Subject: Window cleaning robot for next season

We build household robots for a large appliance brand, which reopens our price every year. It now wants a square window cleaning robot that sprays the glass ahead of itself in both directions of travel. We expect to deliver 50,000 a year. The aim is an ex-works cost of 45 euros without the adapter, remote control and rope, falling by 3 % in each of the next two years.

The user sets it on the pane with one hand, from one side only, and it cleans upright glass, framed or frameless. It must never drive off an open edge. It should travel at 60 mm/s or more and wipe to within 15 mm of a straight frame. It should carry at least 50 ml of water. The wiping pad must come off by hand for washing.

It has to pass between glass and shutters, so it may be no more than 270 mm square and 85 mm deep. Dry mass is 1.6 kg at most, and up to 250 g of cord and rope will hang from it.

It runs on our existing 24 V, 3 A adapter, which has a 5.5 x 2.1 mm plug with a lock ring. If the mains fail it must stay where it is for at least 15 minutes and sound an alarm. A safety rope with a 40 mm snap hook of 4 mm wire goes on at the lower edge, and that point must hold 400 N along the pane.

Expect sun, drips and 5 to 40 °C. The robot will be assessed to IEC 60335-1, so the standard test finger must not reach anything that spins fast.

Please tell us where you see risks. We would rather hear about them now than at the next price round.

---

**What hangs on the glass**

1. **Load cases.** At the brief's limits the robot, 57 ml of water and the cord weigh (1.6 + 0.057 + 0.25) x 9.81 = 18.7 N. Climbing adds the drag of the pad and the edge sensors, about 4 N, so the drive must pull 23 N. The other cases are a mains failure, an open edge and a 400 N jerk on the rope.

2. **Suction from a fan.** Magnets need a second half behind the pane, and the user works from one side. Suction cups have to let go to move. A fan keeps a shallow chamber empty while the robot travels. I aim at 2,800 Pa inside a sealing lip of 114 x 200 mm: 2,800 x 0.0224 m² = 63 N.

3. **Tracks, with a separate pad.** Two spinning pads would drive and wipe at once, but they need a friction of 18.7 / 63 = 0.30 from the cloth, which may not give that when wet. Rubber tracks can be siped for wet glass. Pad springs (5.3 N), edge sensors (3 N) and the lip (about 2 N) take their share of the suction, and 52 N reach the tracks. The tread then needs 23 / 52 = 0.44.

4. **Track length.** The axles are 90 mm apart. If all the weight sat 72 mm off the glass it would peel with 18.7 x 0.072 = 1.3 N m. The track load resists with 52 x 0.045 = 2.3 N m.

**Sealing without lifting the tracks**

5. **A floating pad.** A pad fixed to the chassis would carry suction that the tracks need. The pad therefore sits on an ABS carrier with four light springs and 2.6 mm of travel, and a silicone lip closes the gap to the chassis. The lip runs about midway between the pad's opening and its outer edge. If pressure falls evenly across the cloth, the air forces above and below nearly cancel.

6. **Chassis.** It is one PC-ABS moulding with a 2.5 mm floor and ribs 3 mm high. I estimate that it sags 1.4 mm under suction, still to be tested. At working height the ridges that hold the lip leave 2.3 mm, and the carrier's end stops, close to the stiffer rim, 1.1 mm.

**Fitting the fan into 85 mm**

7. **Impeller and motor.** A 72 mm impeller at 17,000 rpm has a tip speed of 64 m/s, and 1.2 x 64² = 4.9 kPa, so 2,800 Pa asks for 57 % of that. The bought brushless motor gives 12 mN m, or 21 W. It stands upright under the handle, between finger recesses whose floors are at 49 mm; its tail reaches 59.5 mm. The handle is 58 mm wide. The scroll is moulded into the chassis, which saves a housing. The cover is PBT-GF30, because it carries the warm motor.

8. **Guarding.** The inlet grille has 90 holes of 2.8 mm. They keep the 12 mm test finger out, as do the side vents, 2.6 mm high. The holes give 554 mm², against 531 mm² in the 26 mm inlet.

**Moving, and stopping when the power goes**

9. **Worm drive.** A planetary gearmotor is more efficient but needs a brake to hold without power. A single-start worm with a lead angle of 4.4° locks while tooth friction stays above about 0.07. With two spur stages the ratio is 25 x 32/12 x 36/12 = 200. At 8,700 rpm the pulley turns at 43.5 rpm, and 20 teeth of 5 mm pitch give 72 mm/s.

10. **Torque.** Climbing takes 11.5 N per track at 15.9 mm, or 0.18 N m. Turning adds about 5 N of scrub per track, which makes 0.26 N m. The motor's 6 mN m gives 6 x 200 x 0.25 = 0.30 N m even at 25 % efficiency.

11. **Shaft and bearings.** The stainless steel 303 shaft sees about 75 MPa in bending and torsion at the 0.8 N m peak. Each bronze bush then carries up to 65 N on 4 x 3.2 mm of journal, or 5 MPa.

12. **One unit, used twice.** Handed drives would double the tools. The left unit is the right one turned half round. Each pulley is two like halves from one mould, which enter the track from its sides. The cost aim decides both choices, and also the brushed motors.

**Open edges, water and the rope**

13. **Edge sensing.** A sprung acetal probe rides on the glass at each corner and drops 3 mm at an edge, out of the beam of an optical switch. It sits 23 mm ahead of the pad's opening and is fully down 3.6 mm past the edge, so the robot has 19.4 / 72 = 0.27 s to stop before it loses suction.

14. **Spray.** A pump would need hoses and valves. Each end has its own tank, wick and piezo mesh disc instead. The disc leans 25° toward the glass, and its mist lands about 80 mm ahead. Felt on the tank floor feeds the wick in any position.

15. **Rope anchor.** A 5 mm steel pin is held at both ends by the chassis: in a boss, and in a 2 mm stainless steel plate over the hook's way. With its outer end in the shell, 183 N would go through the joint between shell and chassis. At 400 N the pin bends to about 133 MPa, and the chassis boss sees 176 N on 5 x 6 mm, or 6 MPa. A curved wall behind the pin turns the rope back out. The plate is screwed to two bosses in this wall, which takes the other 224 N at about 15 MPa. Between boss and plate the hook has 12.5 mm. These sums put it midway; with its wire against the boss, that sees 279 N, or 9 MPa, and with its wire against the plate, the wall takes 327 N at about 22 MPa.

**Power and leads**

16. **Supply.** Fan 30 W, tracks 12 W, sprays 3 W and charger 6 W make 51 W of the adapter's 72 W. The pack holds 14.8 x 0.65 = 9.6 Wh. After a mains failure it feeds the fan with 22 W, holds the track motors with up to 2 x 0.06 A x 21.7 V = 2.6 W, and gives the electronics and buzzer 3.3 V x 0.18 A = 0.6 W. At 88 % conversion it lasts about 20 minutes; the fan alone would have 23.

17. **Leads.** Most of the long ones are held by combs. All stay clear of tracks and impeller, and none crosses a moving joint. Those from the cover have loops, so they can be plugged in with the cover held clear.

**Making 50,000 a year**

- Rigid plastics are injection moulded, with draft, thin ribs and radii at the roots. The shell needs four slides, for its side vents and spray ports.
- Shell, liner and corner pieces are UV-stabilised ABS.
- Gear cases, track frames and side plates are PA6-GF30, for stiff bearing seats.
- Acetal gears run against a PA6 gear between them, since unlike plastics wear less on each other.
- Pad layers, felts and foam seals are die cut. Shafts, worms and the impeller hub are turned. The rope pin's plate is punched from stainless steel sheet.
- The tread is vulcanised onto a bought T5-280 belt.
- Two sizes of standard thread-forming screw cover 62 of the 79 screws.
- Bought: motors, battery pack, piezo discs, bushes, belts, switches, buzzer, plugs and O-rings.

**Putting it together**

1. Build the track units. Fit the inner pulley halves, track, outer halves and side plate, then draw up the idler until 1.5 N presses the free run in by 2 mm.
2. Screw the fan motor to its cover. Press the impeller on with the shaft's tail on an anvil, so the bearings carry none of the force, and balance it.
3. Fit the fan unit, track units and rope pin with its plate to the chassis, then the probes, corner pieces and pad carrier.
4. Mount main board and battery.
5. Fill the shell with button, liner, tanks and socket. Plug in, close with six screws from below, and press on the pad.

For service, peel off the pad. Holes in the carrier then reach the six shell screws, and two more free the battery strap.

**Check against the brief**

- Size: met by the robot itself, 240 mm square and 72.8 mm deep on the glass, over the lower filler flap, 75.8 mm with the probes out. The adapter's plug stands out from a bay floor at 55 mm, so the 85 mm leave it 30 mm: to be tested with your plug, which may have to be an angled one.
- Dry mass: 1.44 kg estimated, to be weighed.
- Water: met, 21 + 36 = 57 ml to the brim, and still about 51 ml without the space that felts and wicks fill. Spray ahead in both directions: a nozzle at each end, to be tested.
- Speed: met by calculation, 72 mm/s at rated motor speed.
- Wiping to a straight frame: met, 10 mm. In a pane's corner a larger patch stays dry, because the pad is cut back for the probes.
- Washable pad: met, it peels off its hook-and-loop tape without tools.
- One-hand use: to be tested with small and large hands. The bridge handle is 58 mm wide, between finger recesses 87 mm long and 23 mm deep, which must be reshaped if the grip isn't sure.
- Open edges: to be tested, within 0.27 s.
- Mains failure: about 20 minutes calculated with new cells. The 15 minutes take 7.2 of the 9.6 Wh, to be tested with aged cells at 5 °C; if these give less, the pack must be larger. A buzzer on the main board sounds the alarm, with 85 dB at 100 mm in the open; how loud it is through the shell is to be tested.
- Rope, 400 N, and the way of the 40 mm hook round the pin: to be tested. The pin has margin, 133 MPa against a tensile strength of about 400 MPa for soft pin steel, and the joint between shell and chassis is out of the load. Less certain are the plate's two screws, which pass up to 164 N each into plastic. Their hold has to be worked out before the test, and longer or thicker screws fitted if it falls short.
- Adapter: met when running, 51 of 72 W, with a 5.5 x 2.1 mm socket. The thread of the lock ring is to be confirmed. With both tracks at their limit of 0.7 A the sum is about 73 W, so the controller pauses charging then, which leaves 67 W.
- Sun, drips, 5 to 40 °C and IEC 60335-1: to be tested.
- Cost: not costed, so the 45 euros, and the 43.65 and 42.34 euros of the next two years, stay open until the parts and tools are priced. The shared track unit, split pulleys, moulded-in scroll, brushed motors and common screws serve it.

The main risk is tread friction on wet, soapy glass. On the pack the fan gives about 2,400 Pa, which leaves 43 N on the tracks. Soap can also take away the drag of pad and probes, which would help to hold; without it the tracks need 18.7 / 43 = 0.43 to stay still. The tread has to be measured on such glass before its mould is ordered; unless it gives clearly more than the 0.44 for climbing, the robot needs a stronger fan, at the expense of adapter power and pack time. Next come the worm, which overhangs on its motor shaft and could creep under fan vibration, and the carrier's end stops, which leave only 1.1 mm above working height and must be shortened if the chassis sags that far there. After a mains failure such creep could end over an open edge, so the pack feeds the tracks too, and the controller holds each motor at its last encoder count with up to 0.06 A. The encoder's single signal doesn't tell the direction of creep, so the controller takes downhill from the inertial sensor. Even with no friction in the gears the weight asks each motor for only 9.35 N x 15.9 mm / 200 = 0.74 mN m, an eighth of its rated torque, or about 0.03 A. Whether the tracks then stand still under fan vibration is to be tested; otherwise the drives need a brake.

design.py (build123d, millimetres) builds the pieces and their assembly, and ends with product, the parts list, where each made piece names the folder of its shop programs. Its other words: bodies: what moves as one, the first standing still; joins: how the copies of a body hold; joints: a tree, each at 0 in the pose drawn; stops: copies that meet at the end of a range; couples: gears, screws, belts and cables; springs: their two ends; cables: drawn only; order: each copy with the way it comes from, and how far; show: about six seconds of the product at work; stands: false if it is held, hung or bolted down; bends: pressed aside as the other moves; yearly: how many are made in a year; spec: the ratings, loads, sizes and flows of such a product; drives: what moves each axis. Part 1 of 3:

FILE: design.py
"""Square window cleaning robot with two sprays, upright as on a pane.

Pieces are drawn in the robot's own frame: X across the handle, Y along it, Z away from the glass, which is Z = 0.
Pieces of a track unit are drawn across their shafts: x along the track, y above the glass, z outward from the robot's middle.
"""

import functools
import math

from build123d import *


SIDE = 240
DRAFT = 0.6
COVE, RIB_ROOT = 0.8, 0.5  # inside radii where the thin walls meet, and at the roots of ribs and bosses
MIDDLE = [(0, 0)]


def four(x, y):
    return [(x, y), (-x, y), (-x, -y), (x, -y)]


def polar(radius, angle, centre=(0, 0)):
    return (centre[0] + radius * math.cos(math.radians(angle)), centre[1] + radius * math.sin(math.radians(angle)))


# Shell
WALL = 2.2
RIM_Z, BROW_Z, TOP_Z = 19, 64, 72
BROW, FLAT_X, FLAT_Y = 108, 71, 55
SLOPE = math.degrees(math.atan2(TOP_Z - BROW_Z, BROW - FLAT_Y))
# Level, half width, half length, corner radius, and the shares of a wall that lie inward and downward
SHELL_ROWS = [(RIM_Z, 116.3, 116.3, 7, 1, 0.4), (27, 116, 116, 7, 1, 0.1), (38, 115.6, 115.6, 17, 1, 0.1),
              (55, 114.6, 114.6, 16.5, 1, 0.3), (BROW_Z, BROW, BROW, 10, 0.5, 0.95), (TOP_Z, FLAT_X, FLAT_Y, 5, 0.1, 1)]
SKIRT_ROWS = [(RIM_Z, 118, 104), (32.5, 117.7, 102.5), (37, 114.8, 97)]  # level, half width, half length
LOBE_ROWS = [(RIM_Z, 109.9, 8.2), (23, 109.9, 8.05), (26.5, 109.6, 7.8), (30, 108.6, 7.3), (36, 105, 6)]  # level, centre, radius
BRIDGE, RECESS_Y, RECESS_Z = 58, 43.5, 49
RECESS_X, RECESS_LIP, RECESS_LEAN, RECESS_END = 57.7, 9, 4, 3.4  # foot of the outer wall, its lip, and the leans of the walls
BAY_X, BAY_Y, BAY_Z, BAY_WIDTH, BAY_FLARE, BAY_LEAN = 34.5, -87, 55, 49, 1.1, 30
SOCKET_AT, SWITCH_AT = (BAY_X - 9, -95), (BAY_X + 11, -95)
VENT_YS, VENT_LENGTH, VENT_HEIGHT, VENT_Z = (-24, 0, 24), 22.5, 2.6, 56.6
BUTTON_AT, BEZEL, BUTTON, BUTTON_STROKE = (0, 50.5), 21, 13, 0.3
BEZEL_TOP, BUTTON_SUNK = TOP_Z + 0.4, 0.4  # laid on its back, the robot rests on the bezel
BUTTON_PLAY = 0.35
BUTTON_FLANGE_Z = TOP_Z - 1.3 - BUTTON_PLAY
LAMP_Y, GUIDE_Z = 79, 65.7
LAMPS = [(x, LAMP_Y) for x in (-10, 0, 10)]
SHELL_SCREWS, SHELL_SEAT_Z = [*four(100, 84), (76, 104), (-76, -104)], 48
LINER_BLEND = 2
LINER_SCREWS, LINER_WALL_X, LINER_FLOOR = four(44, 50.4), 25.5, 2

# Fill plugs, level windows, tanks and nozzles; 1 is the upper end and -1 the lower
TANK_Y = {1: 94, -1: -65.5}
PLUG_X = {1: 19, -1: 35}
WINDOW_X = {1: -22, -1: -17}
NOZZLE_X = {1: -24.5, -1: -38}
PORT_Z = 42
WINDOW_LENGTH, WINDOW_WIDTH = 30, 5.6
FLAP, FLAP_SUNK, STOPPER_X, TETHER_X = 2, 1, 5, -12
NECK, NECK_BORE, NECK_GLAND, RING_CORD = 13, 10, 15.6, 1.5
TANK_LOW, TANK_TOP, TANK_WALL = 34, 56, 1.6
LID_TOP, NECK_STEP, WINDOW_GAP = TANK_TOP + TANK_WALL, 1.2, 1
GLAND_TOP = LID_TOP + NECK_STEP + 2.2
NECKS = [(PLUG_X[end] + STOPPER_X, TANK_Y[end]) for end in (1, -1)]
WINDOWS = [(WINDOW_X[end], TANK_Y[end]) for end in (1, -1)]
WINDOW_SEAL = [(WINDOW_LENGTH + more, WINDOW_WIDTH + more, 2 + more / 2) for more in (6.8, 1.4)]  # outside and inside
NOZZLE_Y, NOZZLE_Z, NOZZLE_TILT = 101, 46.2, 25  # seat of the disc; its mist meets the pane 80 mm ahead of the robot
CUP_ROOT, CUP_RIM, CUP_D, CUP_SPIGOT, CAP_SCREW, CAP_THICK, BOOT_WALL = -1.2, 5, 20, 9.4, 14, 1.5, 1.2  # levels count from that seat
NOZZLE_SCREWS = [(-CAP_SCREW, 0), (CAP_SCREW, 0)]
DISC, DISC_THICK, SEAL_GAP, LEAD_NOTCH = 16, 0.6, 1.2, {1: -35, -1: 145}
WICK, WICK_HOLE, WICK_STRAIGHT, WICK_BEND, FELT = 8, 7.2, 4.5, 5, 2
TANK_BACK, TANK_ENDS = {1: 83, -1: -56.5}, {1: (-46, 36), -1: (NOZZLE_X[-1] - 6.5, 50)}  # 21 and 36 ml
TANK_KNEE, TANK_LEG, TANK_HEAD, TANK_HEAD_Y = -74.5, 13, 37, -88  # the lower tank reaches its nozzle by a leg
TANK_SCREWS = {1: [(-38, 78.5), (28, 78.5)], -1: [(-49, TANK_Y[-1]), (54.5, TANK_Y[-1])]}

# Chassis and corners
FRAME, FRAME_LOW, FLOOR_Z, DECK_Z, FRAME_WALL = 117.5, 9, 11.5, 14, 2
CORNER_START = 104
PROBE, PROBE_OUT, PROBE_TRAVEL, PROBE_D, PROBE_CONE, PROBE_SEAT = 108, 3, 4, 10, 1.3, 1.4
COLLAR_Z, COLLAR, TURRET_Z, TURRET_ROOF, SENSOR_REACH = 6, 1.5, 20, 1.5, 13.5
CORNER_FLOOR, CORNER_SCREWS = 2, [(3, -12.5), (-12.5, 3)]
CORNER_TURNS = (0, 90, 180, 270)
ANCHOR_AT, ANCHOR_Z, ANCHOR, ANCHOR_LENGTH, ANCHOR_BOSS, ANCHOR_SEAT = (BAY_X, -110), FLOOR_Z + 1.5, 5, 22, 9.6, 31.5
SCOOP_AT, SCOOP_R = (BAY_X, -121), 22  # turns the rope round the anchor and out again
ANCHOR_PLATE, ANCHOR_SCREWS = 2, [polar(SCOOP_R + 3.5, angle, SCOOP_AT) for angle in (50, 130)]  # the screws' bosses stand in the scoop's wall
BARB_AT, BARB_Z = (49, 43), 22

# Pad carrier, drawn sprung out as it is off the glass
FLOAT, FLOAT_TRAVEL = 1.5, 2.6
PAD_HALF, PAD_NOTCH, PAD_CORNER, PAD_RADIUS, PAD_OPENING = 110, (70.5, 66), 196, 3, (92, 170, 10)
CLOTH, SPONGE, TAPE, TAPE_SIZE, TAPE_OUT = 2, 2, 0.75, (20, 136), 12.3
WING_TAPE, WING_TAPES = (22, 12), [(96, 74, 0), (89, 95, -45)]  # size; place and turn on each corner wing
CARRIER_Z, CARRIER_THICK = CLOTH + SPONGE + 2 * TAPE - FLOAT, 2.4
CARRIER_TOP = CARRIER_Z + CARRIER_THICK
CARRIER_POSTS, POST_Z, POST_ROOF = four(74, 84), 22, 2
SEAL_SIZE, SEAL_WIDTH, SEAL_FOOT, SEAL_FLARE, SEAL_HEIGHT = (106, 192), 4, 1.4, 4, FLOOR_Z - CARRIER_TOP + 0.2
LIP_ROOT, LIP_TIP = 0.95, 0.75
GRILLE_RINGS = [(5, 6), (10, 12), (15, 18), (20, 24), (25, 30)]  # radius, holes

# Fan
INLET, IMPELLER, BACK_PLATE, BLADES, BLADE_THICK = 26, 72, 73, 9, 1.3
SHROUD_Z, BLADE_Z, HUB_Z, BACK_Z, BACK_THICK, HUB_TOP = 16.8, 18, 21, 25, 1.6, 28
HUB_D, HUB_BARE, HUB_GROOVE, HUB_PRESS = 6.5, 0.8, 1.5, 0.015
TONGUE, SCROLL_TOP, SCROLL_MOUTH, OUTLET_X = 38.5, 45, 52, 22
SCROLL_Z, COVER_Z, COVER_THICK, GASKET = 29, 30, 2, 1.5
FAN_SCREWS = [(34.8, 38), (-39.6, 36), (-39.6, -43), (34.8, -31.5)]
FAN_MOTOR, FAN_MOTOR_LENGTH, FAN_SHAFT, FAN_END, FAN_PILOT = 36, 26, 4, 3, 10
FAN_TAIL = 1.5  # the shaft stands out of the motor's back, where an anvil takes the force that presses the impeller on
JACKET_GAP, JACKET_HEIGHT, JACKET_SLOTS = 1.6, 18, 8
FAN_MOTOR_SCREWS = [polar(12.5, a) for a in (90, 210, 330)]
LANE, LANE_Z = 27, 40.5  # the pack's lead crosses the fan cover
COVER_LANES, COVER_LANE_Z = {"supply": (33, 2.4), "switch": (40.5, 2.4), "lower nozzle": (-51, 1.2)}, 43.5  # place and diameter of the leads under the liner
SIDE_LANE, SIDE_LANE_Z = 54.5, 20  # leads that pass beside the scroll

# Track unit
TRACK_X, TRACK_WIDTH, WHEELBASE, AXLE = 97, 16, 90, 18
BELT_PITCH, BELT_TOOTH, BELT_BACK, PULLEY_TEETH, PULLEY_R = 5, 1.2, 1, 20, 15.5  # T5-280 belt and its pulleys
FLANGE_R, FLANGE_THICK, SIDE_PLAY, DOG = 16.8, 1.2, 0.3, 1.2
WORM_MODULE, WORM_D, WORM_LENGTH, WHEEL_TEETH = 0.5, 6.5, 6.4, 25
WORM_NECK, WORM_NECK_LENGTH, WORM_HUB, WORM_HUB_LENGTH, SET_SCREW, SET_SCREW_LENGTH, FLAT_DEPTH = 5, 2, 7, 3.2, 2, 2.5, 0.3
SET_SCREW_Z = (WORM_LENGTH + WORM_HUB_LENGTH) / 2 + WORM_NECK_LENGTH
FAST_MODULE, SLOW_MODULE, PINION_TEETH, STEP_TEETH, OUTPUT_TEETH, SHIFT, BACKLASH = 0.6, 0.7, 12, 32, 36, 0.35, 0.12
WORM_LEAD = math.pi * WORM_MODULE
LEAD_ANGLE = math.degrees(math.atan(WORM_MODULE / WORM_D))
WHEEL_LEAD = WORM_LEAD * WHEEL_TEETH / math.sin(math.radians(LEAD_ANGLE))
RATIO = WHEEL_TEETH * STEP_TEETH * OUTPUT_TEETH / PINION_TEETH**2
SLOW_ANGLE, FAST_ANGLE = 33, -16
DRIVE_AT, IDLER_AT = (-WHEELBASE / 2, AXLE), (WHEELBASE / 2, AXLE)
STEP_AT = polar(SLOW_MODULE * (PINION_TEETH + OUTPUT_TEETH) / 2, SLOW_ANGLE, DRIVE_AT)
WHEEL_AT = polar(FAST_MODULE * (PINION_TEETH + STEP_TEETH) / 2, FAST_ANGLE, STEP_AT)
WORM_Y = WHEEL_AT[1] + (WORM_MODULE * WHEEL_TEETH + WORM_D) / 2 + 0.08
CASE_LOW, CASE_FLOOR, CASE_RIM, FRAME_FACE, PLATE_FACE, PLATE_TOP = 61.4, 62.9, 85, 87, 107, 110
CASE_LEFT, CASE_RIGHT, CASE_BOTTOM, CASE_TOP, CASE_WALL, MOTOR_WALL = -61.5, -7.2, 9.4, 41, 1.6, 2.2
WORM_Z, WHEEL_WIDTH, STEP_Z, MESH_Z, OUTPUT_Z, GEAR_TOP, END_PLAY = 67, 4, 71, 75.5, 76, 82.8, 0.2
MOTOR_FACE, MOTOR_D, MOTOR_LENGTH, MOTOR_SHAFT, MOTOR_PILOT, MOTOR_HOLES, ENCODER, TAPPED = -7.5, 27.7, 32.6, 2.3, 8, 16, 7, 5
GEAR_PIN, GEAR_PIN_LENGTH, WHEEL_PIN_Z, STEP_PIN_Z = 2.5, 20, 60.5, 65.5
IDLER_PIN, IDLER_PIN_LENGTH, IDLER_PIN_Z = 5, 32.6, 80.2
TAKE_UP, TAKE_UP_SCREW, TAKE_UP_END, TAKE_UP_FACE = 1, 2.5, 2.2, WHEELBASE / 2 + 6.5  # two screws draw the idler's pin along its slots, 1 mm each way
TAKE_UP_ZS = (IDLER_PIN_Z + TAKE_UP_END, IDLER_PIN_Z + IDLER_PIN_LENGTH - TAKE_UP_END)
SHAFT_D, SHAFT_FLAT, JOURNAL, JOURNAL_LENGTH, BUSH_D, BUSH_LENGTH, BUSH_Z = 6, 2.3, 3.96, 3.8, 7, 4, 63.2
SHAFT_Z = BUSH_Z + BUSH_LENGTH + END_PLAY
SHAFT_BODY = PLATE_FACE - END_PLAY - SHAFT_Z
CASE_SCREWS = [(-52, 43.4), (-14, 43.4), (-22, 7)]
PLATE_SCREWS = [(-17, AXLE), (17, AXLE)]
EAR_START, EAR_END, EAR_SEAT, EAR_THICK, EAR_HOLE, EAR_ZS = 65, 74, 20, 2.5, 70.3, (92, 102)
GUARD_Y, GUARD_R, GUARD_WALL, EAR_TIP = 38, 14, 1.8, 106
WELL = [(60, -65), (113.4, -65), (113.4, 64.6), (79.2, 64.6), (79.2, -5.5), (60, -5.5)]
UNIT_TURNS = (0, 180)

# Boards and battery
BOARD_THICK, BOARD_RADIUS, BOARD_HOLE = 1.6, 2, 2.7
MAIN_AT, MAIN_SIZE, MAIN_Z, MAIN_HOLES = (0, 82), (116, 58), 21, four(53.5, 24.5)
PANEL_AT, PANEL_SIZE, PANEL_Z, PANEL_HOLES = (0, 60.5), (36, 44), 61, [(-13.5, 1.5), (13.5, 1.5)]
PANEL_TOP = PANEL_Z + BOARD_THICK
PANEL_PLUG, PRESSURE_AT, BUZZER_AT = (0, 6), (42, 12), (12, -8)
PH, XH = (2, 4.5, 8), (2.5, 5.75, 9.8)  # JST plugs: pitch, width and mated height
POWER_PLUGS = ("supply", "battery", "fan")
# Plugs on the main board: poles, place and turn
PLUGS = {"supply": (2, (27.5, -25), 0), "battery": (3, (15.5, -25), 0), "switch": (2, (39, -25), 0), "fan": (4, (2, -25), 0),
         "panel": (6, (-14.5, -25), 0), "left motor": (5, (-32, -25), 0), "right motor": (5, (53.5, -11), 90),
         "corner 1": (3, (53.5, 14), 90), "corner 2": (3, (-53.5, 14), 90), "corner 3": (3, (-53.5, -14), 90), "corner 4": (3, (53.5, 3), 90),
         "upper nozzle": (2, (-53.5, 4), 90), "lower nozzle": (2, (-44.5, -25), 0)}
BATTERY_AT, BATTERY_SIZE, BATTERY_Z, CUSHION = (-21.5, -85), (58.5, 54.5, 15), 15.5, 2  # four 14500 cells in their sleeve, with the protection board across their ends
CUSHION_SIZE = (BATTERY_SIZE[0] - 7, BATTERY_SIZE[1] - 7, 3)
STRAP_Z, STRAP_THICK = BATTERY_Z + BATTERY_SIZE[2], 2
STRAP_SCREWS = [(BATTERY_AT[0] + x, BATTERY_AT[1]) for x in (-36.2, 36.2)]

# Thread-forming screws: boss, pilot hole and clearance hole
BOSS, PILOT, CLEAR = 6.2, 2.3, 3.3
SMALL_BOSS, SMALL_PILOT, SMALL_CLEAR = 5, 1.75, 2.6

FACING_Y = Plane((0, 0, 0), (1, 0, 0), (0, 1, 0))
ADD, CUT, KEEP = Mode.ADD, Mode.SUBTRACT, Mode.INTERSECT


# ---------------------------------------------------------------- sketches and features

def pads(width, length, radius=0, spots=MIDDLE, turn=0):
    with BuildSketch() as sketch:
        with Locations(*spots):
            if radius:
                RectangleRounded(width, length, radius, rotation=turn)
            else:
                Rectangle(width, length, rotation=turn)
    return sketch.sketch


def span(x0, x1, y0, y1, radius=0):
    return pads(abs(x1 - x0), abs(y1 - y0), radius, [((x0 + x1) / 2, (y0 + y1) / 2)])


def discs(diameter, spots=MIDDLE):
    with BuildSketch() as sketch:
        with Locations(*spots):
            Circle(diameter / 2)
    return sketch.sketch


def outline(points, radius=0, grow=0):
    """A polygon with round corners; a third number in a point is that corner's own radius."""
    with BuildSketch() as sketch:
        with BuildLine():
            FilletPolyline(*[p[:2] for p in points], radius=[p[2] if len(p) > 2 else radius for p in points], close=True)
        make_face()
        if grow:
            offset(amount=grow)
    return sketch.sketch


def ribs(lines, thick):
    """Straight ribs, each from one point to another."""
    return [pads(math.dist(a, b), thick, 0, [((a[0] + b[0]) / 2, (a[1] + b[1]) / 2)], math.degrees(math.atan2(b[1] - a[1], b[0] - a[0]))) for a, b in lines]


def turned(sketches, angles):
    return [Rot(0, 0, angle) * sketch for angle in angles for sketch in (sketches if isinstance(sketches, list) else [sketches])]


def shifted(spots, by):
    return [(x + by[0], y + by[1]) for x, y in spots]


def flared(solid, radius):
    """A solid that stands on z = 0, with a fillet round its foot."""
    floor = Solid.make_cylinder(SIDE, 1, -Plane.XY)
    standing = solid + floor
    foot = level(standing, 0).sort_by(SortBy.LENGTH)[:-1]
    return standing.fillet(radius, foot) - floor


def pull(sketches, start, end, draft=DRAFT, mode=ADD, plane=Plane.XY, root=0, tip=0):
    """Extrudes sketches from one level of the plane to another; they narrow by the draft on their way.
    root is the radius into the face that they stand on, and tip the radius round their far end."""
    solids = []
    for sketch in sketches if isinstance(sketches, list) else [sketches]:
        for face in sketch.faces():
            face = face if end > start else face.mirror(Plane.XZ)
            face = face if face.normal_at().Z > 0 else -face
            solid = Solid.extrude(face, (0, 0, abs(end - start)))
            if draft:
                solid = solid.draft(solid.faces().sort_by(Axis.Z)[1:-1], Plane.XY, draft)
            if tip:
                solid = solid.fillet(tip, level(solid, abs(end - start)))
            if root:
                solid = flared(solid, root)
            solids.append(plane.location * Pos(0, 0, start) * Rot(0 if end > start else 180, 0, 0) * solid)
    add(solids, mode=mode)


def bore(diameter, spots, start, end, plane=Plane.XY):
    pull(discs(diameter, spots), start, end, 0, CUT, plane)


def pilot_hole(diameter, spots, mouth, bottom):
    """A deep hole for a thread-forming screw, drafted about its size."""
    pull(discs(diameter + 0.1, spots), mouth, bottom, mode=CUT)


def spin(points, mode=ADD):
    """Revolves a profile of (radius, z) points about Z."""
    with BuildSketch(Plane.XZ) as profile:
        Polygon(*points, align=None)
    revolve(profile.sketch, Axis.Z, mode=mode)


def blend(levels, ruled=True, mode=ADD):
    """Lofts through (level, sketch) pairs."""
    loft([Pos(0, 0, z) * sketch for z, sketch in levels], ruled=ruled, mode=mode)


def level(part, z):
    return part.edges().filter_by(lambda edge: all(abs(edge.position_at(t).Z - z) < 0.01 for t in (0, 0.5, 1)))


def roof(y):
    """Height of the shell's outer face along its middle."""
    return TOP_Z - max(abs(y) - FLAT_Y, 0) * math.tan(math.radians(SLOPE))


def on_slope(x, end):
    return Plane((x, TANK_Y[end], roof(TANK_Y[end])), (1, 0, 0), Vector(0, 0, 1).rotate(Axis.X, -end * SLOPE))


def nozzle_plane(end):
    """Looks out along a nozzle, which leans toward the glass; its levels count from the seat of the disc."""
    return Plane((NOZZLE_X[end], end * NOZZLE_Y, NOZZLE_Z), (-end, 0, 0), Vector(0, end, 0).rotate(Axis.X, -end * NOZZLE_TILT))


def port_plane(end):
    """Looks out through a nozzle's port; its levels count from the robot's middle."""
    return Plane((NOZZLE_X[end], 0, PORT_Z), (-end, 0, 0), (0, end, 0))


# ---------------------------------------------------------------- shell and what it carries

@functools.cache
def shell_body(inset=0):
    """The shell's outer form, or the same form a wall further in."""
    low = lambda z: z - 0.4 * inset * (z == RIM_Z)
    with BuildPart() as skirt:
        blend([(low(z) - 0.3 * inset * (z > RIM_Z), pads(2 * (x - inset), 2 * (y - inset), 0.8)) for z, x, y in SKIRT_ROWS])
    with BuildPart() as lobe:
        blend([(low(z), Pos(c, c) * Rot(0, 0, 225) * discs(2 * (r - inset))) for z, c, r in LOBE_ROWS], ruled=False)
    with BuildPart() as body:
        blend([(z - down * inset, pads(2 * (x - side * inset), 2 * (y - side * inset), r - side * inset)) for z, x, y, r, side, down in SHELL_ROWS])
        for (z, *_, down), radius in zip(SHELL_ROWS[3:], (5, 4, 16)):
            fillet(level(body.part, z - down * inset), radius - inset)
        add([*turned(skirt.part, (0, 90)), *turned(lobe.part, CORNER_TURNS)])
    return body.part


@functools.cache
def finger_recess(grow=0):
    """The hollow right of the handle, with its rounded outer lip; grown, it is the back of its wall."""
    low, lip_z = RECESS_Z - (not grow), TOP_Z + 0.5 - RECESS_LIP
    wall_x = lambda z: RECESS_X + (z - RECESS_Z) * math.tan(math.radians(RECESS_LEAN))
    lip = [polar(RECESS_LIP - grow, 180 - angle, (wall_x(lip_z) + RECESS_LIP, lip_z)) for angle in range(RECESS_LEAN, 83, 13)]
    foot = (wall_x(low) + grow, low)
    wall = [(foot[0] + (lip[0][0] - foot[0]) * k / 6, low + (lip[0][1] - low) * k / 6) for k in range(6)]
    with BuildPart() as recess:
        blend([(z, pads(2 * x, 2 * (RECESS_Y + grow - (TOP_Z - z) * math.tan(math.radians(RECESS_END))), 5.5 + grow)) for x, z in wall + lip], ruled=False)
        split(bisect_by=Plane((BRIDGE / 2 + 0.15 * grow, 0, TOP_Z), z_dir=(1, 0, 0.055)))
    return recess.part


@functools.cache
def socket_bay(grow=0):
    """The bay in the lower edge, with leaning walls that blend into its floor, and a bevel along its mouth."""
    deep, lean = 12, math.tan(math.radians(BAY_LEAN))
    with BuildPart() as bay:
        sections = []
        for z in (BAY_Z - deep, TOP_Z + 2):
            out = (z - BAY_Z) * lean + grow * math.hypot(1, lean)
            half, run = BAY_WIDTH / 2 + out * (math.hypot(1, BAY_FLARE) - BAY_FLARE), 45 + out
            corners = [(half, out), (-half, out), (-half - BAY_FLARE * run, -45), (half + BAY_FLARE * run, -45)]
            sections.append((z, outline(shifted(corners, (BAY_X, BAY_Y)), 3 + grow)))
        blend(sections)
        floor, edge = BAY_Z - grow, -BROW - 1.5 + 0.45 * grow
        pull(outline([(-60, floor), (edge, floor, 4 - grow), (edge - 8, floor - 9), (edge - 8, 80), (-60, 80)]), -60, 130, 0, KEEP, Plane.YZ)
        fillet(level(bay.part, floor).filter_by_position(Axis.Y, edge + 4, 0), WALL / 2 + grow)
    return bay.part


def flap_outline(grow=0):
    half = [(-18, 10, 9.4), (15.5, 10, 9), (20, 5.8, 2.5), (29.5, 5.8, 2)]
    return outline(half + [(x, -y, r) for x, y, r in half[::-1]], grow=grow)


def nail_dent(grow=0):
    return pads(9.5 + 2 * grow, 20.5 + 2 * grow, 1.5 + grow, [(28, 0)])


@functools.cache
def shell_ports():
    """Openings in the side walls: three vents a side and a dished port before each nozzle."""
    ports = {}
    for name, turn in (("right", 0), ("left", 180)):
        with BuildPart() as vents:
            pull(pads(VENT_LENGTH + 0.4, VENT_HEIGHT + 0.2, 1, [(y, VENT_Z) for y in VENT_YS]), 120, 108, 1.2, plane=Plane.YZ.rotated((0, 0, turn)))
        ports[name] = vents.part
    for name, end in (("upper", 1), ("lower", -1)):
        with BuildPart() as port:
            pull(pads(26, 20, 9.6), 118.5, 111.5, 32, plane=port_plane(end))
        ports[name] = port.part
    return ports


def shell_pockets():
    """Seats of the plugs, and the holes that open through the face."""
    with BuildPart() as pockets:
        for end in (1, -1):
            slope = on_slope(PLUG_X[end], end)
            pull(flap_outline(0.7), 1, -FLAP_SUNK, 12, plane=slope)
            pull(nail_dent(0.2), 1.2, -3, 12, plane=slope)
            pull(discs(3.4, [(PLUG_X[end] + TETHER_X, TANK_Y[end] - end * 0.25)]), TOP_Z, 61, 0)
        pull(discs(NECK + 0.8, NECKS), TOP_Z, GLAND_TOP - 1)
        pull(pads(WINDOW_LENGTH + 1.1, WINDOW_WIDTH + 1.1, 2.4, WINDOWS), TOP_Z, 61, 2)
        pull(pads(BEZEL + 0.4, BEZEL + 0.4, 4.2, [BUTTON_AT]), TOP_Z + 1, 67, 1)
        pull(pads(3.4, 4.4, 1.1, LAMPS), 70, 64.5, 2)
        pull([discs(8.2, [SOCKET_AT]), discs(6.2, [SWITCH_AT])], BAY_Z + 1, BAY_Z - 3, 0)
    return pockets.part


def shell_bosses():
    """Screw bosses, the stop that keeps the rope anchor in, collars round the filler necks and level windows, and the backs of the nail dents."""
    tank_screws, panel_screws = TANK_SCREWS[1] + TANK_SCREWS[-1], shifted(PANEL_HOLES, PANEL_AT)
    under = TOP_Z - WALL + 0.05
    with BuildPart() as bosses:
        for end in (1, -1):
            pull(nail_dent(2.2), 0, -5, 14, plane=on_slope(PLUG_X[end], end))
        pull(discs(BOSS + 0.4, SHELL_SCREWS), TOP_Z, SHELL_SEAT_Z)
        pull(discs(BOSS + 0.2, LINER_SCREWS), under, RECESS_Z, root=COVE)
        pull(ribs([((x, y), (x, math.copysign(RECESS_Y + 0.5, y))) for x, y in LINER_SCREWS], 1.6), under, RECESS_Z + 2, root=RIB_ROOT)
        pull(discs(SMALL_BOSS + 0.2, tank_screws), TOP_Z, TANK_TOP)
        pull(discs(SMALL_BOSS + 0.2, panel_screws), TOP_Z, PANEL_TOP)
        pull([discs(ANCHOR_BOSS - 2, [ANCHOR_AT]), span(BAY_X - 3.5, BAY_X + 3.5, ANCHOR_AT[1], -FRAME)], BAY_Z - 1, ANCHOR_Z + ANCHOR_LENGTH + 0.3)
        pull(discs(NECK_GLAND + 3.4, NECKS), TOP_Z, LID_TOP + 0.1)
        bore(NECK_GLAND, NECKS, LID_TOP, GLAND_TOP)
        pull(discs(NECK_GLAND + 1, NECKS), LID_TOP, LID_TOP + 1.5, 20, CUT)  # leads the O-ring in
        pull(pads(WINDOW_LENGTH + 4.6, WINDOW_WIDTH + 4.6, 4.2, WINDOWS), TOP_Z, LID_TOP + WINDOW_GAP)
        pull(pads(WINDOW_LENGTH + 1.6, WINDOW_WIDTH + 1.6, 2.7, WINDOWS), LID_TOP, TOP_Z, mode=CUT)
        pilot_hole(PILOT, SHELL_SCREWS, SHELL_SEAT_Z, 61.5)
        pilot_hole(PILOT, LINER_SCREWS, RECESS_Z, TOP_Z - WALL - 0.3)
        for spots, seat in ((tank_screws, TANK_TOP), (panel_screws, PANEL_TOP)):
            for x, y in spots:
                pilot_hole(SMALL_PILOT, [(x, y)], seat, roof(y) - WALL - 0.5 - FLAP_SUNK * (x > 50))
        pull(discs(ANCHOR - 2, [ANCHOR_AT]), ANCHOR_Z + ANCHOR_LENGTH, BAY_Z, mode=CUT)
    return bosses.part


@functools.cache
def shell_skin():
    """The shell as a solid, with all that is formed from outside."""
    with BuildPart() as skin:
        add(shell_body())
        add([*turned(finger_recess(), (0, 180)), socket_bay()], mode=CUT)
        add([shell_pockets(), *shell_ports().values()], mode=CUT)
    return skin.part


def is_root(edge):
    """Whether an edge runs round the foot of a free boss or collar under the shell's face."""
    x, y, z = edge @ 0.5
    in_window = any(abs(x - a) < WINDOW_LENGTH / 2 + 1 and abs(y - b) < WINDOW_WIDTH / 2 + 1 for a, b in WINDOWS)
    return z > BAY_Z and not in_window and all(math.dist((x, y), at) > BOSS + 1 for at in LINER_SCREWS)


@functools.cache
def shell_room():
    """The room inside the shell, less the walls of its recesses and its bosses, with a radius where they meet its face."""
    with BuildPart() as room:
        add(shell_body(WALL))
        add([*turned(finger_recess(WALL), (0, 180)), socket_bay(WALL)], mode=CUT)
        fillet(room.edges(Select.NEW).filter_by(GeomType.BSPLINE).filter_by_position(Axis.Z, BAY_Z - 1, TOP_Z), WALL / 2)
        add(shell_bosses(), mode=CUT)
        fillet(room.edges(Select.NEW).filter_by(is_root), COVE)
    return room.part


def make_shell():
    with BuildPart() as shell:
        add(shell_skin())
        add(shell_room(), mode=CUT)
        add(rope_gate(), mode=CUT)
    return shell.part


def rope_gate():
    """The mouth of the scoop, by which the safety rope or its snap hook goes round the anchor."""
    with BuildPart() as gate:
        pull(pads(2 * SCOOP_R, 9, 0, [(ANCHOR_AT[0], 1 - FRAME)]), RIM_Z - 1, ANCHOR_SEAT - 0.5, 3)
    return gate.part


def make_liner():
    """Floors of both finger recesses, which blend into the flanks of the handle; these straddle the fan motor."""
    top, low, end = TOP_Z - WALL - 0.1, RECESS_Z - LINER_FLOOR, RECESS_Y + 0.5
    back, front = LINER_WALL_X - 2, BRIDGE / 2
    with BuildPart() as liner:
        pull(pads(122, 109.5, 8), low, RECESS_Z)
        pull(turned(outline([(back, -end, 4.5), (front, -end), (front, end), (back, end, 4.5)]), (0, 180)), RECESS_Z, top)
        pull(turned(span(LINER_WALL_X - 0.2, RECESS_X, 1.7 - end, end - 1.7, 2.7), (0, 180)), top, RECESS_Z, mode=CUT, tip=LINER_BLEND)
        pull(pads(2 * LINER_WALL_X - 4.4, 2 * end + 3, 2), low, RECESS_Z, 0, CUT)
        pull(pads(2 * LINER_WALL_X + 4, 20, 0, [(0, y) for y in VENT_YS]), top + 1, top - 2.5, 3, CUT)  # air leaves under the bridge
        for x, d in COVER_LANES.values():  # combs grip the cover's leads
            pull(pads(1.7, 5, 0, [(x + side * (d + 1.6) / 2, y) for side in (-1, 1) for y in (-24, 24)]), low, COVER_LANE_Z - 3, root=RIB_ROOT)
        bore(CLEAR, LINER_SCREWS, low, RECESS_Z)
    return liner.part


def make_bezel():
    ledge, top = TOP_Z - WALL - 0.05, BEZEL_TOP
    with BuildPart() as bezel:
        pull(pads(BEZEL, BEZEL, 4), ledge, top, 1)
        pull(pads(BEZEL, BEZEL, 4), ledge, PANEL_TOP)
        pull(pads(BEZEL + 4, 9, 1), ledge, ledge - 1.5)
        chamfer(level(bezel.part, top), 0.7)
        pull(pads(BEZEL - 3.4, BEZEL - 3.4, 2.4), PANEL_TOP, top - 1.7, mode=CUT)
        pull(pads(BUTTON + 0.5, BUTTON + 0.5, 1.4), top - 1.7, top, 0, CUT)
    return bezel.part


def make_button():
    flange, top = BUTTON_FLANGE_Z, BEZEL_TOP - BUTTON_SUNK
    with BuildPart() as button:
        pull(pads(BUTTON, BUTTON, 1.2), flange, top, 1)
        fillet(level(button.part, top), 0.5)
        pull(pads(BUTTON + 3, BUTTON + 3, 2), flange, flange - 1.1)
        pull(pads(BUTTON - 2.8, BUTTON - 2.8, 0.8), flange - 1.1, top - 1.4, 1, CUT)
        pull([pads(4.4, 1.2), pads(1.2, 4.4)], top - 1.4, PANEL_TOP + 5)
    return button.part


def make_light_guide():
    low, high = PANEL_TOP + 1.5, GUIDE_Z
    with BuildPart() as guide:
        pull(pads(31, 5, 1), high, low)
        pull(pads(1.6, 4, 0, [(x, 0) for x in (-14, -5, 5, 14)]), low, PANEL_TOP)
        pull(pads(2.9, 3.9, 0.9, shifted(LAMPS, (0, -LAMP_Y))), high, 70, 1)
        split(bisect_by=Plane((0, 0, roof(LAMP_Y)), z_dir=on_slope(0, 1).z_dir), keep=Keep.BOTTOM)
    return guide.part


def make_fill_plug():
    """A flap with a lifting tab, a hollow ball stopper and a barbed tether stud, which fills its hole."""
    with BuildPart() as plug:
        pull(flap_outline(), 0, FLAP, 3)
        fillet(level(plug.part, FLAP), 0.7)
        with Locations((STOPPER_X, 0, -2.6)):
            Sphere(NECK_BORE / 2 + 0.3, -24, 24)
        pull(discs(NECK_BORE - 1, [(STOPPER_X, 0)]), 0, -1, 0)
        pull(discs(NECK_BORE - 3.2, [(STOPPER_X, 0)]), -5, 0, 2, CUT)
        bore(0.5, [(STOPPER_X, 0)], 0, FLAP)  # lets air in as the tank empties
        pull(discs(3.8, [(TETHER_X, 0)]), 0, -1.3, 0)
        pull(discs(5.2, [(TETHER_X, 0)]), -1.3, -4, 25)
    return plug.part


def tank_plan(end, z=TANK_TOP, inset=0, head=True):
    """Corners of a tank's wall at a level. The front leans with the nozzle; the other walls have their draft."""
    tilt, side = math.radians(NOZZLE_TILT), inset + (TANK_TOP - z) * math.tan(math.radians(DRAFT))
    front = end * (NOZZLE_Y + (CUP_ROOT - inset) / math.cos(tilt) + (z - NOZZLE_Z) * math.tan(tilt))
    left, right, back = TANK_ENDS[end][0] + side, TANK_ENDS[end][1] - side, TANK_BACK[end] + end * side
    if end > 0:
        return [(left, back), (right, back), (right, front), (left, front)]
    x, leg, wide, neck, knee = NOZZLE_X[end], TANK_LEG / 2 - side, TANK_HEAD / 2 - side, TANK_HEAD_Y - side, TANK_KNEE + side
    half = [(leg, neck), (wide, neck), (wide, front)] if head else [(leg, front)]
    return [(left, back), *((x - a, y) for a, y in half), *((x + a, y) for a, y in half[::-1]), (x + leg, knee), (right, knee), (right, back)]


def tank_outlet(end):
    """The hole for the cup's spigot, which a level slide forms."""
    middle = nozzle_plane(end).offset(CUP_ROOT - TANK_WALL / 2).origin
    return Solid.make_cylinder(CUP_SPIGOT / 2 + 0.08, 60, Plane(middle - (0, 4 * end, 0), z_dir=(0, end, 0))).split(nozzle_plane(end).offset(CUP_ROOT - TANK_WALL - 0.2))


def tank(end):
    """A tub with two ears."""
    with BuildPart() as tub:
        blend([(z, outline(tank_plan(end, z), 2.6)) for z in (TANK_LOW, TANK_TOP)])
        fillet(level(tub.part, TANK_LOW), COVE + TANK_WALL)
        for x, y in TANK_SCREWS[end]:
            ear = pads(6.4, 9, 3, [(x, y + 1.3)]) if end > 0 else pads(9, 6.4, 3, [(x - math.copysign(1.3, x), y)])
            pull(ear, TANK_TOP, TANK_TOP - 2)
        blend([(z, outline(tank_plan(end, z, TANK_WALL), 1.2)) for z in (TANK_LOW + TANK_WALL, TANK_TOP)], mode=CUT)
        fillet(level(tub.part, TANK_LOW + TANK_WALL), COVE)
        add(tank_outlet(end), mode=CUT)
        bore(SMALL_CLEAR, TANK_SCREWS[end], TANK_TOP, TANK_TOP - 2)
    return tub.part


def tank_lid(end):
    """The lid carries the filler neck and the level window, which both reach through the shell."""
    plan, top, y = tank_plan(end), LID_TOP, TANK_Y[end]
    neck, window = [(PLUG_X[end] + STOPPER_X, y)], [(WINDOW_X[end], y)]
    with BuildPart() as lid:
        pull(discs(NECK + 0.2, neck), top, TOP_Z + 1)
        split(bisect_by=on_slope(0, end).offset(-FLAP_SUNK), keep=Keep.BOTTOM)
        pull(pads(WINDOW_LENGTH + 0.2, WINDOW_WIDTH + 0.2, 2, window), top, TOP_Z + 1, root=COVE)
        split(bisect_by=on_slope(0, end), keep=Keep.BOTTOM)
        pull(outline(plan, 2.6), TANK_TOP, top)
        pull(discs(NECK_GLAND - 0.3, neck), top, top + NECK_STEP)  # carries the O-ring past the gland's lead-in
        pull(outline(tank_plan(end, TANK_TOP - 1.2, TANK_WALL + 0.1), 1.8), TANK_TOP, TANK_TOP - 1.2)
        pull(outline(tank_plan(end, TANK_TOP - 1.2, TANK_WALL + 1.3), 0.8), TANK_TOP - 1.2, TANK_TOP, mode=CUT)
        pull(pads(WINDOW_LENGTH - 2.4, WINDOW_WIDTH - 2.4, 1.1, window), TANK_TOP, roof(y) - 1.6, mode=CUT, tip=COVE)
        pull(discs(NECK_BORE + 0.2, neck), TOP_Z + 1, TANK_TOP, mode=CUT)
    return lid.part


def make_upper_tank():
    return tank(1)


def make_lower_tank():
    return tank(-1)


def make_upper_tank_lid():
    return tank_lid(1)


def make_lower_tank_lid():
    return tank_lid(-1)


def felt_points(end):
    return tank_plan(end, TANK_LOW + TANK_WALL, TANK_WALL - 0.15, head=False)


def tank_felt(end):
    """Lines the tank's floor, and brings the water to the wick whichever way the robot points."""
    with BuildPart() as felt:
        pull(outline(felt_points(end), 1.5), 0, FELT, 0)
    return felt.part


def make_upper_tank_felt():
    return tank_felt(1)


def make_lower_tank_felt():
    return tank_felt(-1)


def make_window_seal():
    """Squeezed between the tank's lid and the shell's collar."""
    with BuildPart() as seal:
        pull(pads(*WINDOW_SEAL[0]), 0, GASKET, 0)
        pull(pads(*WINDOW_SEAL[1]), 0, GASKET, 0, CUT)
    return seal.part


def boot_funnel(inset):
    """From the face of the cap to beyond the shell's wall, round the port; drawn about the nozzle."""
    root, wall = CUP_D + 2 * (BOOT_WALL - inset), nozzle_plane(1).location.inverse() * port_plane(1).offset(FRAME).location
    return loft([pads(root, root, root / 2 - 0.2).moved(Pos(0, 0, CUP_RIM + CAP_THICK)), pads(26 - 2 * inset, 20.6 - 2 * inset, 8 - inset, [(0, 1)]).moved(wall)], ruled=True, mode=Mode.PRIVATE)


def make_nozzle_boot():
    """Grips the cap between its ears and presses on the shell round the port, so that no water runs in there."""
    face, grip = CUP_RIM + CAP_THICK, BOOT_WALL + 0.2
    with BuildPart() as boot:
        add(boot_funnel(0))
        add(nozzle_plane(1).location.inverse() * shell_body(WALL - 0.4), mode=KEEP)
        pull(discs(CUP_D + 2 * BOOT_WALL - 0.2), face, face - 2.8, 0)
        add(boot_funnel(grip + 0.2), mode=CUT)
        bore(CUP_D - 1.2, MIDDLE, face + 0.1, face - 2.8)  # stretched by 6 % on the cap
        pull(pads(2 * CUP_D, SMALL_BOSS + 0.2), face - 0.2, face - 2.8, 0, CUT)
    return boot.part


def make_nozzle_cup():
    """Seats the disc and its rings, and is welded to the tank."""
    with BuildPart() as cup:
        pull([discs(CUP_D), discs(SMALL_BOSS, NOZZLE_SCREWS), *ribs([NOZZLE_SCREWS], 1.6)], CUP_ROOT, CUP_RIM)
        pull(discs(CUP_SPIGOT), CUP_ROOT, CUP_ROOT - TANK_WALL, 1)
        pull(discs(DISC + 0.4), CUP_RIM, 0, mode=CUT)
        pull(ribs([(polar(DISC / 2 - 1, a), polar(CUP_D / 2 + 1, a)) for a in LEAD_NOTCH.values()], 1.5), CUP_RIM, SEAL_GAP, mode=CUT)
        bore(WICK_HOLE, MIDDLE, 0, CUP_ROOT - TANK_WALL)
        bore(SMALL_PILOT, NOZZLE_SCREWS, CUP_RIM, CUP_ROOT)
    return cup.part


def make_nozzle_cap():
    """Squeezes the disc between two rings; the mist leaves by its cone."""
    nose = 2 * SEAL_GAP + DISC_THICK - CUP_RIM
    with BuildSketch() as plan:
        Circle(CUP_D / 2)
        SlotCenterToCenter(2 * CAP_SCREW, SMALL_BOSS)
    with BuildPart() as cap:
        pull(plan.sketch, 0, CAP_THICK)
        pull(discs(DISC + 0.15), 0, nose, 1)
        pull(discs(14), CAP_THICK, nose, 22, CUT)
        bore(SMALL_CLEAR, NOZZLE_SCREWS, 0, CAP_THICK)
    return cap.part


# ---------------------------------------------------------------- chassis, corners and pad

def scroll(grow):
    """The scroll's inner line, two half circles and the outlet, moved outward by grow."""
    small, large = (TONGUE + SCROLL_TOP) / 2, (SCROLL_TOP + SCROLL_MOUTH) / 2
    top, mouth = (0, SCROLL_TOP + grow), (0, -SCROLL_MOUTH - grow)
    return [Edge.make_three_point_arc((0, -TONGUE - grow), (small + grow, SCROLL_TOP - small), top),
            Edge.make_three_point_arc(top, (-large - grow, SCROLL_TOP - large), mouth),
            Edge.make_line(mouth, (OUTLET_X, mouth[1]))]


def scroll_band(inner, outer):
    with BuildSketch() as band:
        with BuildLine():
            add(scroll(inner) + scroll(outer))
            Line((0, -TONGUE - inner), (0, -TONGUE - outer))
            Line((OUTLET_X, -SCROLL_MOUTH - inner), (OUTLET_X, -SCROLL_MOUTH - outer))
        make_face()
    return band.sketch


def scoop_band(inner, outer, reach):
    """A ring about the scoop's centre, as far as it lies within reach of the robot's middle."""
    with BuildSketch() as band:
        add(discs(2 * outer, [SCOOP_AT]))
        add(discs(2 * inner, [SCOOP_AT]), mode=CUT)
        add(pads(2 * reach, 2 * reach), mode=KEEP)
    return band.sketch


def at_corners(diameter, spots):
    return turned(discs(diameter, shifted(spots, (PROBE, PROBE))), CORNER_TURNS)

def make_chassis():
    inside, sensor = FRAME - FRAME_WALL, [polar(SENSOR_REACH, 225)]
    main_screws, ear_screws = shifted(MAIN_HOLES, MAIN_AT), [spot for z in EAR_ZS for spot in four(z, EAR_HOLE)]
    with BuildPart() as chassis:
        # Tray, with a skirt toward the glass between the corners
        pull(pads(2 * FRAME, 2 * FRAME, 6.3), FLOOR_Z, RIM_Z)
        pull(pads(2 * inside, 2 * inside, 4.3), RIM_Z, DECK_Z, mode=CUT, tip=FRAME_WALL / 2)
        pull(turned(span(inside, FRAME, 0.2 - CORNER_START, CORNER_START - 0.2), CORNER_TURNS), FLOOR_Z, FRAME_LOW)
        pull(turned(span(inside, inside + COVE, -88, 88), CORNER_TURNS), FLOOR_Z, FRAME_LOW, root=COVE)  # the skirt's radius stops short of the corner housings
        pull(turned(pads(4.6, 1.5, 0, [(inside - 2, y) for y in (-78, 78)]), CORNER_TURNS), DECK_Z, RIM_Z - 0.2, root=RIB_ROOT)
        pull(turned(pads(2.4, 1.3, 0, [(inside - 1.1, y) for y in (-78, 78)]), CORNER_TURNS), RIM_Z - 0.2, RIM_Z + 3, 6)
        # Track wells and the seats of the track units
        pull(turned(outline([(min(x, 111), y) for x, y in WELL], 2.2, 1.6), UNIT_TURNS), DECK_Z, 18, root=RIB_ROOT)
        pull(discs(BOSS + 0.6, ear_screws), DECK_Z, EAR_SEAT, root=RIB_ROOT)
        pull(pads(EAR_ZS[1] - EAR_ZS[0], 1.6, 0, four(TRACK_X, EAR_HOLE)), DECK_Z, EAR_SEAT, root=RIB_ROOT)
        pull(discs(BOSS - 1.2, ear_screws), FLOOR_Z, FLOOR_Z - 1.2)
        pull(pads(12, 1.5, 0, four(TRACK_X, EAR_END + 1.9)), DECK_Z, EAR_SEAT + 2, root=RIB_ROOT)
        pull(turned(pads(10, 1.5, 0, [(WORM_Z, 14)]), UNIT_TURNS), DECK_Z, WORM_Y - MOTOR_D / 2 - 0.4, root=RIB_ROOT)
        # Fan scroll and inlet collar
        pull(scroll_band(0, 2), DECK_Z, SCROLL_Z, root=FRAME_WALL / 2)
        pull(discs(BOSS, FAN_SCREWS), DECK_Z, COVER_Z, root=COVE)
        pull(ribs([((x, y), (0.885 * x, 0.885 * y)) for x, y in FAN_SCREWS], 1.4), DECK_Z, SCROLL_Z - 2, root=RIB_ROOT)
        pull(discs(INLET + 2.8), DECK_Z, SHROUD_Z - 0.4, root=RIB_ROOT)
        # Ribs against the vacuum
        pull(ribs([((x, y), (x, inside + 1)) for x, y in ((-28, 38), (0, 46), (28, 35))] + [((-68, y), (68, y)) for y in (70, 94)]
                  + [((43, 3), (79, 3)), ((-49.5, -3), (-79, -3)), ((35.4, -21), (59.2, -21)), ((-43, 21), (-59.2, 21)),
                     ((38, 24), (79, 24)), ((-45, -24), (-79, -24)), ((8, -72), (68, -72)), ((20, -53), (20, -103.5)),
                     ((50, -62), (50, -104))], 1.4), DECK_Z, DECK_Z + 3, root=RIB_ROOT)
        # Battery cradle, board bosses, pressure barb and rope anchor
        pull(pads(BATTERY_SIZE[0] + 3.8, BATTERY_SIZE[1] + 3.8, 3, [BATTERY_AT]), DECK_Z, DECK_Z + 6, root=COVE)
        pull(pads(BATTERY_SIZE[0] + 0.8, BATTERY_SIZE[1] + 0.8, 1.5, [BATTERY_AT]), DECK_Z + 6, DECK_Z, mode=CUT, tip=COVE)
        pull(discs(BOSS, STRAP_SCREWS), DECK_Z, STRAP_Z, root=COVE)
        pull(discs(BOSS, main_screws), DECK_Z, MAIN_Z, root=COVE)
        pull(discs(3.6, [BARB_AT]), DECK_Z, BARB_Z, 1.5, root=RIB_ROOT)
        pull([discs(ANCHOR_BOSS - 0.6, [ANCHOR_AT]), span(BAY_X - 3, BAY_X + 3, ANCHOR_AT[1], -inside - 1)], DECK_Z, RIM_Z, root=COVE)
        pull([scoop_band(r, r + 1.4, inside + 1) for r in (SCOOP_R - 9, SCOOP_R - 3.6)] + [scoop_band(SCOOP_R, SCOOP_R + 2, inside + 1)], DECK_Z, RIM_Z, root=RIB_ROOT)  # the rope rides on these, level with the rim
        pull(scoop_band(SCOOP_R + 0.1, SCOOP_R + 1.9, inside - 0.3), RIM_Z, ANCHOR_SEAT)
        pull(discs(BOSS, ANCHOR_SCREWS), DECK_Z, ANCHOR_SEAT, root=RIB_ROOT)
        pull(pads(1.5, 4, 0, [(x + side * 1.5, y) for x in (-SIDE_LANE, SIDE_LANE) for y in (-38, 12) for side in (-1, 1)]), DECK_Z, SIDE_LANE_Z + 2, root=RIB_ROOT)  # combs for the leads
        # Towers for the shell's screws, the carrier's springs and the probes
        pull(discs(11.4, SHELL_SCREWS), DECK_Z, SHELL_SEAT_Z, 1, root=COVE)
        pull(discs(13.4, CARRIER_POSTS), DECK_Z, POST_Z, 1, root=COVE)
        pull(at_corners(11.2, MIDDLE), DECK_Z, TURRET_Z, 1, root=COVE)
        pull(at_corners(SMALL_BOSS, sensor), DECK_Z, TURRET_Z, root=RIB_ROOT)
        pull(at_corners(SMALL_BOSS, CORNER_SCREWS), DECK_Z, RIM_Z, root=RIB_ROOT)
        pull(turned(Pos(PROBE, PROBE) * pads(3, 1.5, 0, [polar(8.4, 180), polar(8.4, 270)], 45), CORNER_TURNS), DECK_Z, TURRET_Z + 1.5, root=RIB_ROOT)  # they clock the switch
        # Openings
        pull(turned(outline(WELL, 1), UNIT_TURNS), RIM_Z, FLOOR_Z, mode=CUT)
        pull(turned(span(68, 70, -66, CASE_LEFT - 0.3), UNIT_TURNS), FLOOR_Z, 18)  # a stop for the gear case in a fall
        spin([(0, FLOOR_Z), (INLET / 2 + 1.5, FLOOR_Z), (INLET / 2 + 0.4, FLOOR_Z + 0.8), (INLET / 2, DECK_Z), (INLET / 2 - 0.05, SHROUD_Z), (0, SHROUD_Z)], CUT)
        pull(discs(7.8, SHELL_SCREWS), FLOOR_Z, SHELL_SEAT_Z - 2, 1, CUT, tip=RIB_ROOT)
        pull(discs(9.8, CARRIER_POSTS), FLOOR_Z, POST_Z - POST_ROOF, 1, CUT, tip=RIB_ROOT)
        pull(at_corners(8.2, MIDDLE), FLOOR_Z, TURRET_Z - TURRET_ROOF, 1, CUT, tip=COVE)
        bore(CLEAR, SHELL_SCREWS, SHELL_SEAT_Z - 2, SHELL_SEAT_Z)
        bore(5.7, CARRIER_POSTS[:1], POST_Z - POST_ROOF, POST_Z)
        bore(6.7, CARRIER_POSTS[1:], POST_Z - POST_ROOF, POST_Z)
        pull(at_corners(3.3, MIDDLE), TURRET_Z - TURRET_ROOF, TURRET_Z, 0, CUT)
        pilot_hole(PILOT, FAN_SCREWS + STRAP_SCREWS, STRAP_Z, DECK_Z)
        pilot_hole(PILOT, ANCHOR_SCREWS, ANCHOR_SEAT, DECK_Z)
        bore(PILOT, ear_screws, EAR_SEAT, FLOOR_Z + 0.3)
        bore(SMALL_PILOT, main_screws, MAIN_Z, DECK_Z)
        pull(at_corners(SMALL_PILOT, sensor), TURRET_Z, DECK_Z - 0.4, 0, CUT)
        pull(at_corners(SMALL_PILOT, CORNER_SCREWS), FLOOR_Z, RIM_Z - 1.4, 0, CUT)
        pull(discs(1.5, [BARB_AT]), BARB_Z, FLOOR_Z, mode=CUT)
        bore(ANCHOR + 0.1, [ANCHOR_AT], RIM_Z, ANCHOR_Z)
    return chassis.part


def make_corner_housing():
    """Caps a corner of the chassis and holds the probe in its sleeve; drawn about the probe."""
    out, start, inner, low = SIDE / 2 - PROBE, CORNER_START - PROBE, FRAME - PROBE + 0.15, FLOOR_Z - CORNER_FLOOR
    wing = FRAME - FRAME_WALL - PROBE - 0.3
    with BuildPart() as housing:
        pull(outline([(out, out, 8.6), (start, out, 0.9), (start, inner, 0.3), (inner, inner, 6.3), (inner, start, 0.3), (out, start, 0.9)]), FLOOR_Z, RIM_Z - 0.1)
        pull(outline([(out, out, 8.6), (start, out, 0.9), (start, wing), (-18, wing), (-18, 1), (1, -18), (wing, -18), (wing, start), (out, start, 0.9)], 0.9), FLOOR_Z, low, 12)
        pull(discs(PROBE_D + 5.6), low, COLLAR_Z - 1.5, 1)
        pull(discs(PROBE_D + 2.6), FLOOR_Z, COLLAR_Z, 1, CUT)
        bore(PROBE_D + 0.3, MIDDLE, COLLAR_Z, 0)
        bore(SMALL_CLEAR, CORNER_SCREWS, FLOOR_Z, low)
    return housing.part


def make_probe():
    """Rides on the glass."""
    r, rim, top = PROBE_D / 2, COLLAR_Z + COLLAR, TURRET_Z + 0.8
    with BuildPart() as probe:
        spin([(0, -PROBE_OUT), (0.6, -PROBE_OUT), (r - 0.05, PROBE_CONE), (r + 0.02, COLLAR_Z), (r + 1, COLLAR_Z), (r + 1, rim), (r - 1.4, rim),
              (r - 1.5, PROBE_SEAT), (1.7, PROBE_SEAT), (1.42, top - 0.4), (1.1, top), (0, top)])
        fillet(level(probe.part, -PROBE_OUT), 1.2)
        pull(span(r + 0.35, 2 * r, -r, r), COLLAR_Z, rim, 0, CUT)  # a flat keeps the gate's scar off the sleeve
    return probe.part


def pad_points(inset=0):
    """The outline that carrier and pad share, notched for the tracks and cut off at the probes."""
    edge, cut, (x, y) = PAD_HALF - inset, PAD_CORNER - PAD_HALF - 0.4 * inset, (PAD_NOTCH[0] - inset, PAD_NOTCH[1] + inset)
    quarter = [(x, y), (edge, y), (edge, cut), (cut, edge)]
    half = quarter + [(-a, b) for a, b in quarter[::-1]]
    return half + [(-a, -b) for a, b in half]


def seal_line(grow):
    return pads(SEAL_SIZE[0] + 2 * grow, SEAL_SIZE[1] + 2 * grow, 16 + grow)


def make_pad_carrier():
    stop, bead, (width, length, radius) = FLOOR_Z - FLOAT_TRAVEL, CARRIER_Z - 2 * TAPE - 0.3 * SPONGE, PAD_OPENING
    with BuildPart() as carrier:
        pull(outline(pad_points(), PAD_RADIUS), CARRIER_Z, CARRIER_TOP)
        pull(outline(pad_points(), PAD_RADIUS), CARRIER_Z, CARRIER_Z - 2 * TAPE)
        pull(outline(pad_points(1.8), 2), CARRIER_Z - 2 * TAPE, CARRIER_Z, mode=CUT)
        # A bead presses into the sponge, so that no air comes in through the hook-and-loop tape
        pull(pads(width + 3.6, length + 3.6, radius + 1.8), CARRIER_Z, bead)
        pull(pads(width + 1.2, length + 1.2, radius + 0.6), bead, CARRIER_Z, mode=CUT)
        # Groove that grips the seal's foot
        pull(seal_line(1.25), CARRIER_TOP, CARRIER_TOP + SEAL_FOOT - 0.1)
        pull(seal_line(-0.25), CARRIER_TOP + SEAL_FOOT, CARRIER_TOP, 0, CUT)
        pull(seal_line(0.25 - SEAL_WIDTH), CARRIER_TOP, CARRIER_TOP + SEAL_FOOT - 0.1, 0)
        pull(seal_line(-1.25 - SEAL_WIDTH), CARRIER_TOP + SEAL_FOOT, CARRIER_TOP, mode=CUT)
        # Guide posts and the stops of its travel
        pull(discs(5.7, CARRIER_POSTS), CARRIER_TOP, POST_Z)
        pull(pads(8, 1.5, 0, four(46, 105)), CARRIER_TOP, stop)
        bore(SMALL_PILOT, CARRIER_POSTS, POST_Z, POST_Z - 7.5)
        pull(discs(2.8, CARRIER_POSTS), CARRIER_Z, POST_Z - 9, mode=CUT)
        # Inlet grille, dished toward the glass, and holes to reach the shell's screws
        pull(discs(66), CARRIER_Z, CARRIER_Z - 1.5, 50)
        pull(discs(66), CARRIER_TOP, CARRIER_TOP - 1.5, 50, CUT)
        bore(2.8, [polar(r, 360 * k / n) for r, n in GRILLE_RINGS for k in range(n)], CARRIER_Z - 1.5, CARRIER_TOP)
        bore(7.8, SHELL_SCREWS, CARRIER_Z, CARRIER_TOP)
    return carrier.part


def make_carrier_seal():
    """A lip that leans outward, so that the outside air presses it onto the chassis."""
    with BuildPart() as seal:
        blend([(0, seal_line(0)), (SEAL_FOOT, seal_line(0)), (SEAL_HEIGHT, seal_line(SEAL_FLARE))])
        blend([(SEAL_FOOT, seal_line(-LIP_ROOT)), (SEAL_HEIGHT, seal_line(SEAL_FLARE - LIP_TIP))], mode=CUT)
        pull(seal_line(-SEAL_WIDTH), 0, SEAL_FOOT, 0, CUT)
    return seal.part


def pad_layer(thick):
    with BuildPart() as layer:
        pull(outline(pad_points(), PAD_RADIUS), 0, thick, 0)
        pull(pads(*PAD_OPENING), 0, thick, 0, CUT)
    return layer.part


def make_pad_cloth():
    """Microfibre face of the pad."""
    return pad_layer(CLOTH)


def make_pad_sponge():
    """Airtight core of the pad."""
    return pad_layer(SPONGE)


def make_anchor_plate():
    """Ties the rope anchor's outer end to the chassis, over the hook's way."""
    top = ANCHOR_SEAT + ANCHOR_PLATE
    with BuildPart() as plate:
        pull(outline(shifted([(20, 12), (-20, 12), (-20, 5), (-4.8, -3.8), (4.8, -3.8), (20, 5)], ANCHOR_AT), 3), ANCHOR_SEAT, top, 0)
        bore(ANCHOR + 0.1, [ANCHOR_AT], ANCHOR_SEAT, top)
        bore(CLEAR, ANCHOR_SCREWS, ANCHOR_SEAT, top)
    return plate.part


def make_battery_strap():
    reach = STRAP_SCREWS[1][0] - BATTERY_AT[0]
    with BuildPart() as strap:
        pull(pads(2 * reach + 8, 12, 4), 0, STRAP_THICK)
        pull(pads(2 * reach - 10, 1.3, 0, [(0, -4.5), (0, 4.5)]), STRAP_THICK, STRAP_THICK + 1)
        bore(CLEAR, [(-reach, 0), (reach, 0)], 0, STRAP_THICK)
    return strap.part


def make_battery_cushion():
    with BuildPart() as cushion:
        pull(pads(*CUSHION_SIZE), 0, CUSHION, 0)
    return cushion.part


# ---------------------------------------------------------------- fan

def blade_outlines(thick):
    """Blades curve backward for a fan that turns anticlockwise."""
    with BuildSketch() as blade:
        with BuildLine() as middle:
            ThreePointArc(polar(16.8, 0), polar(25.5, -34), polar(IMPELLER / 2 - 1.2, -58))
        SlotArc(middle.edge(), thick)
    return turned(blade.sketch, [360 * k / BLADES for k in range(BLADES)])
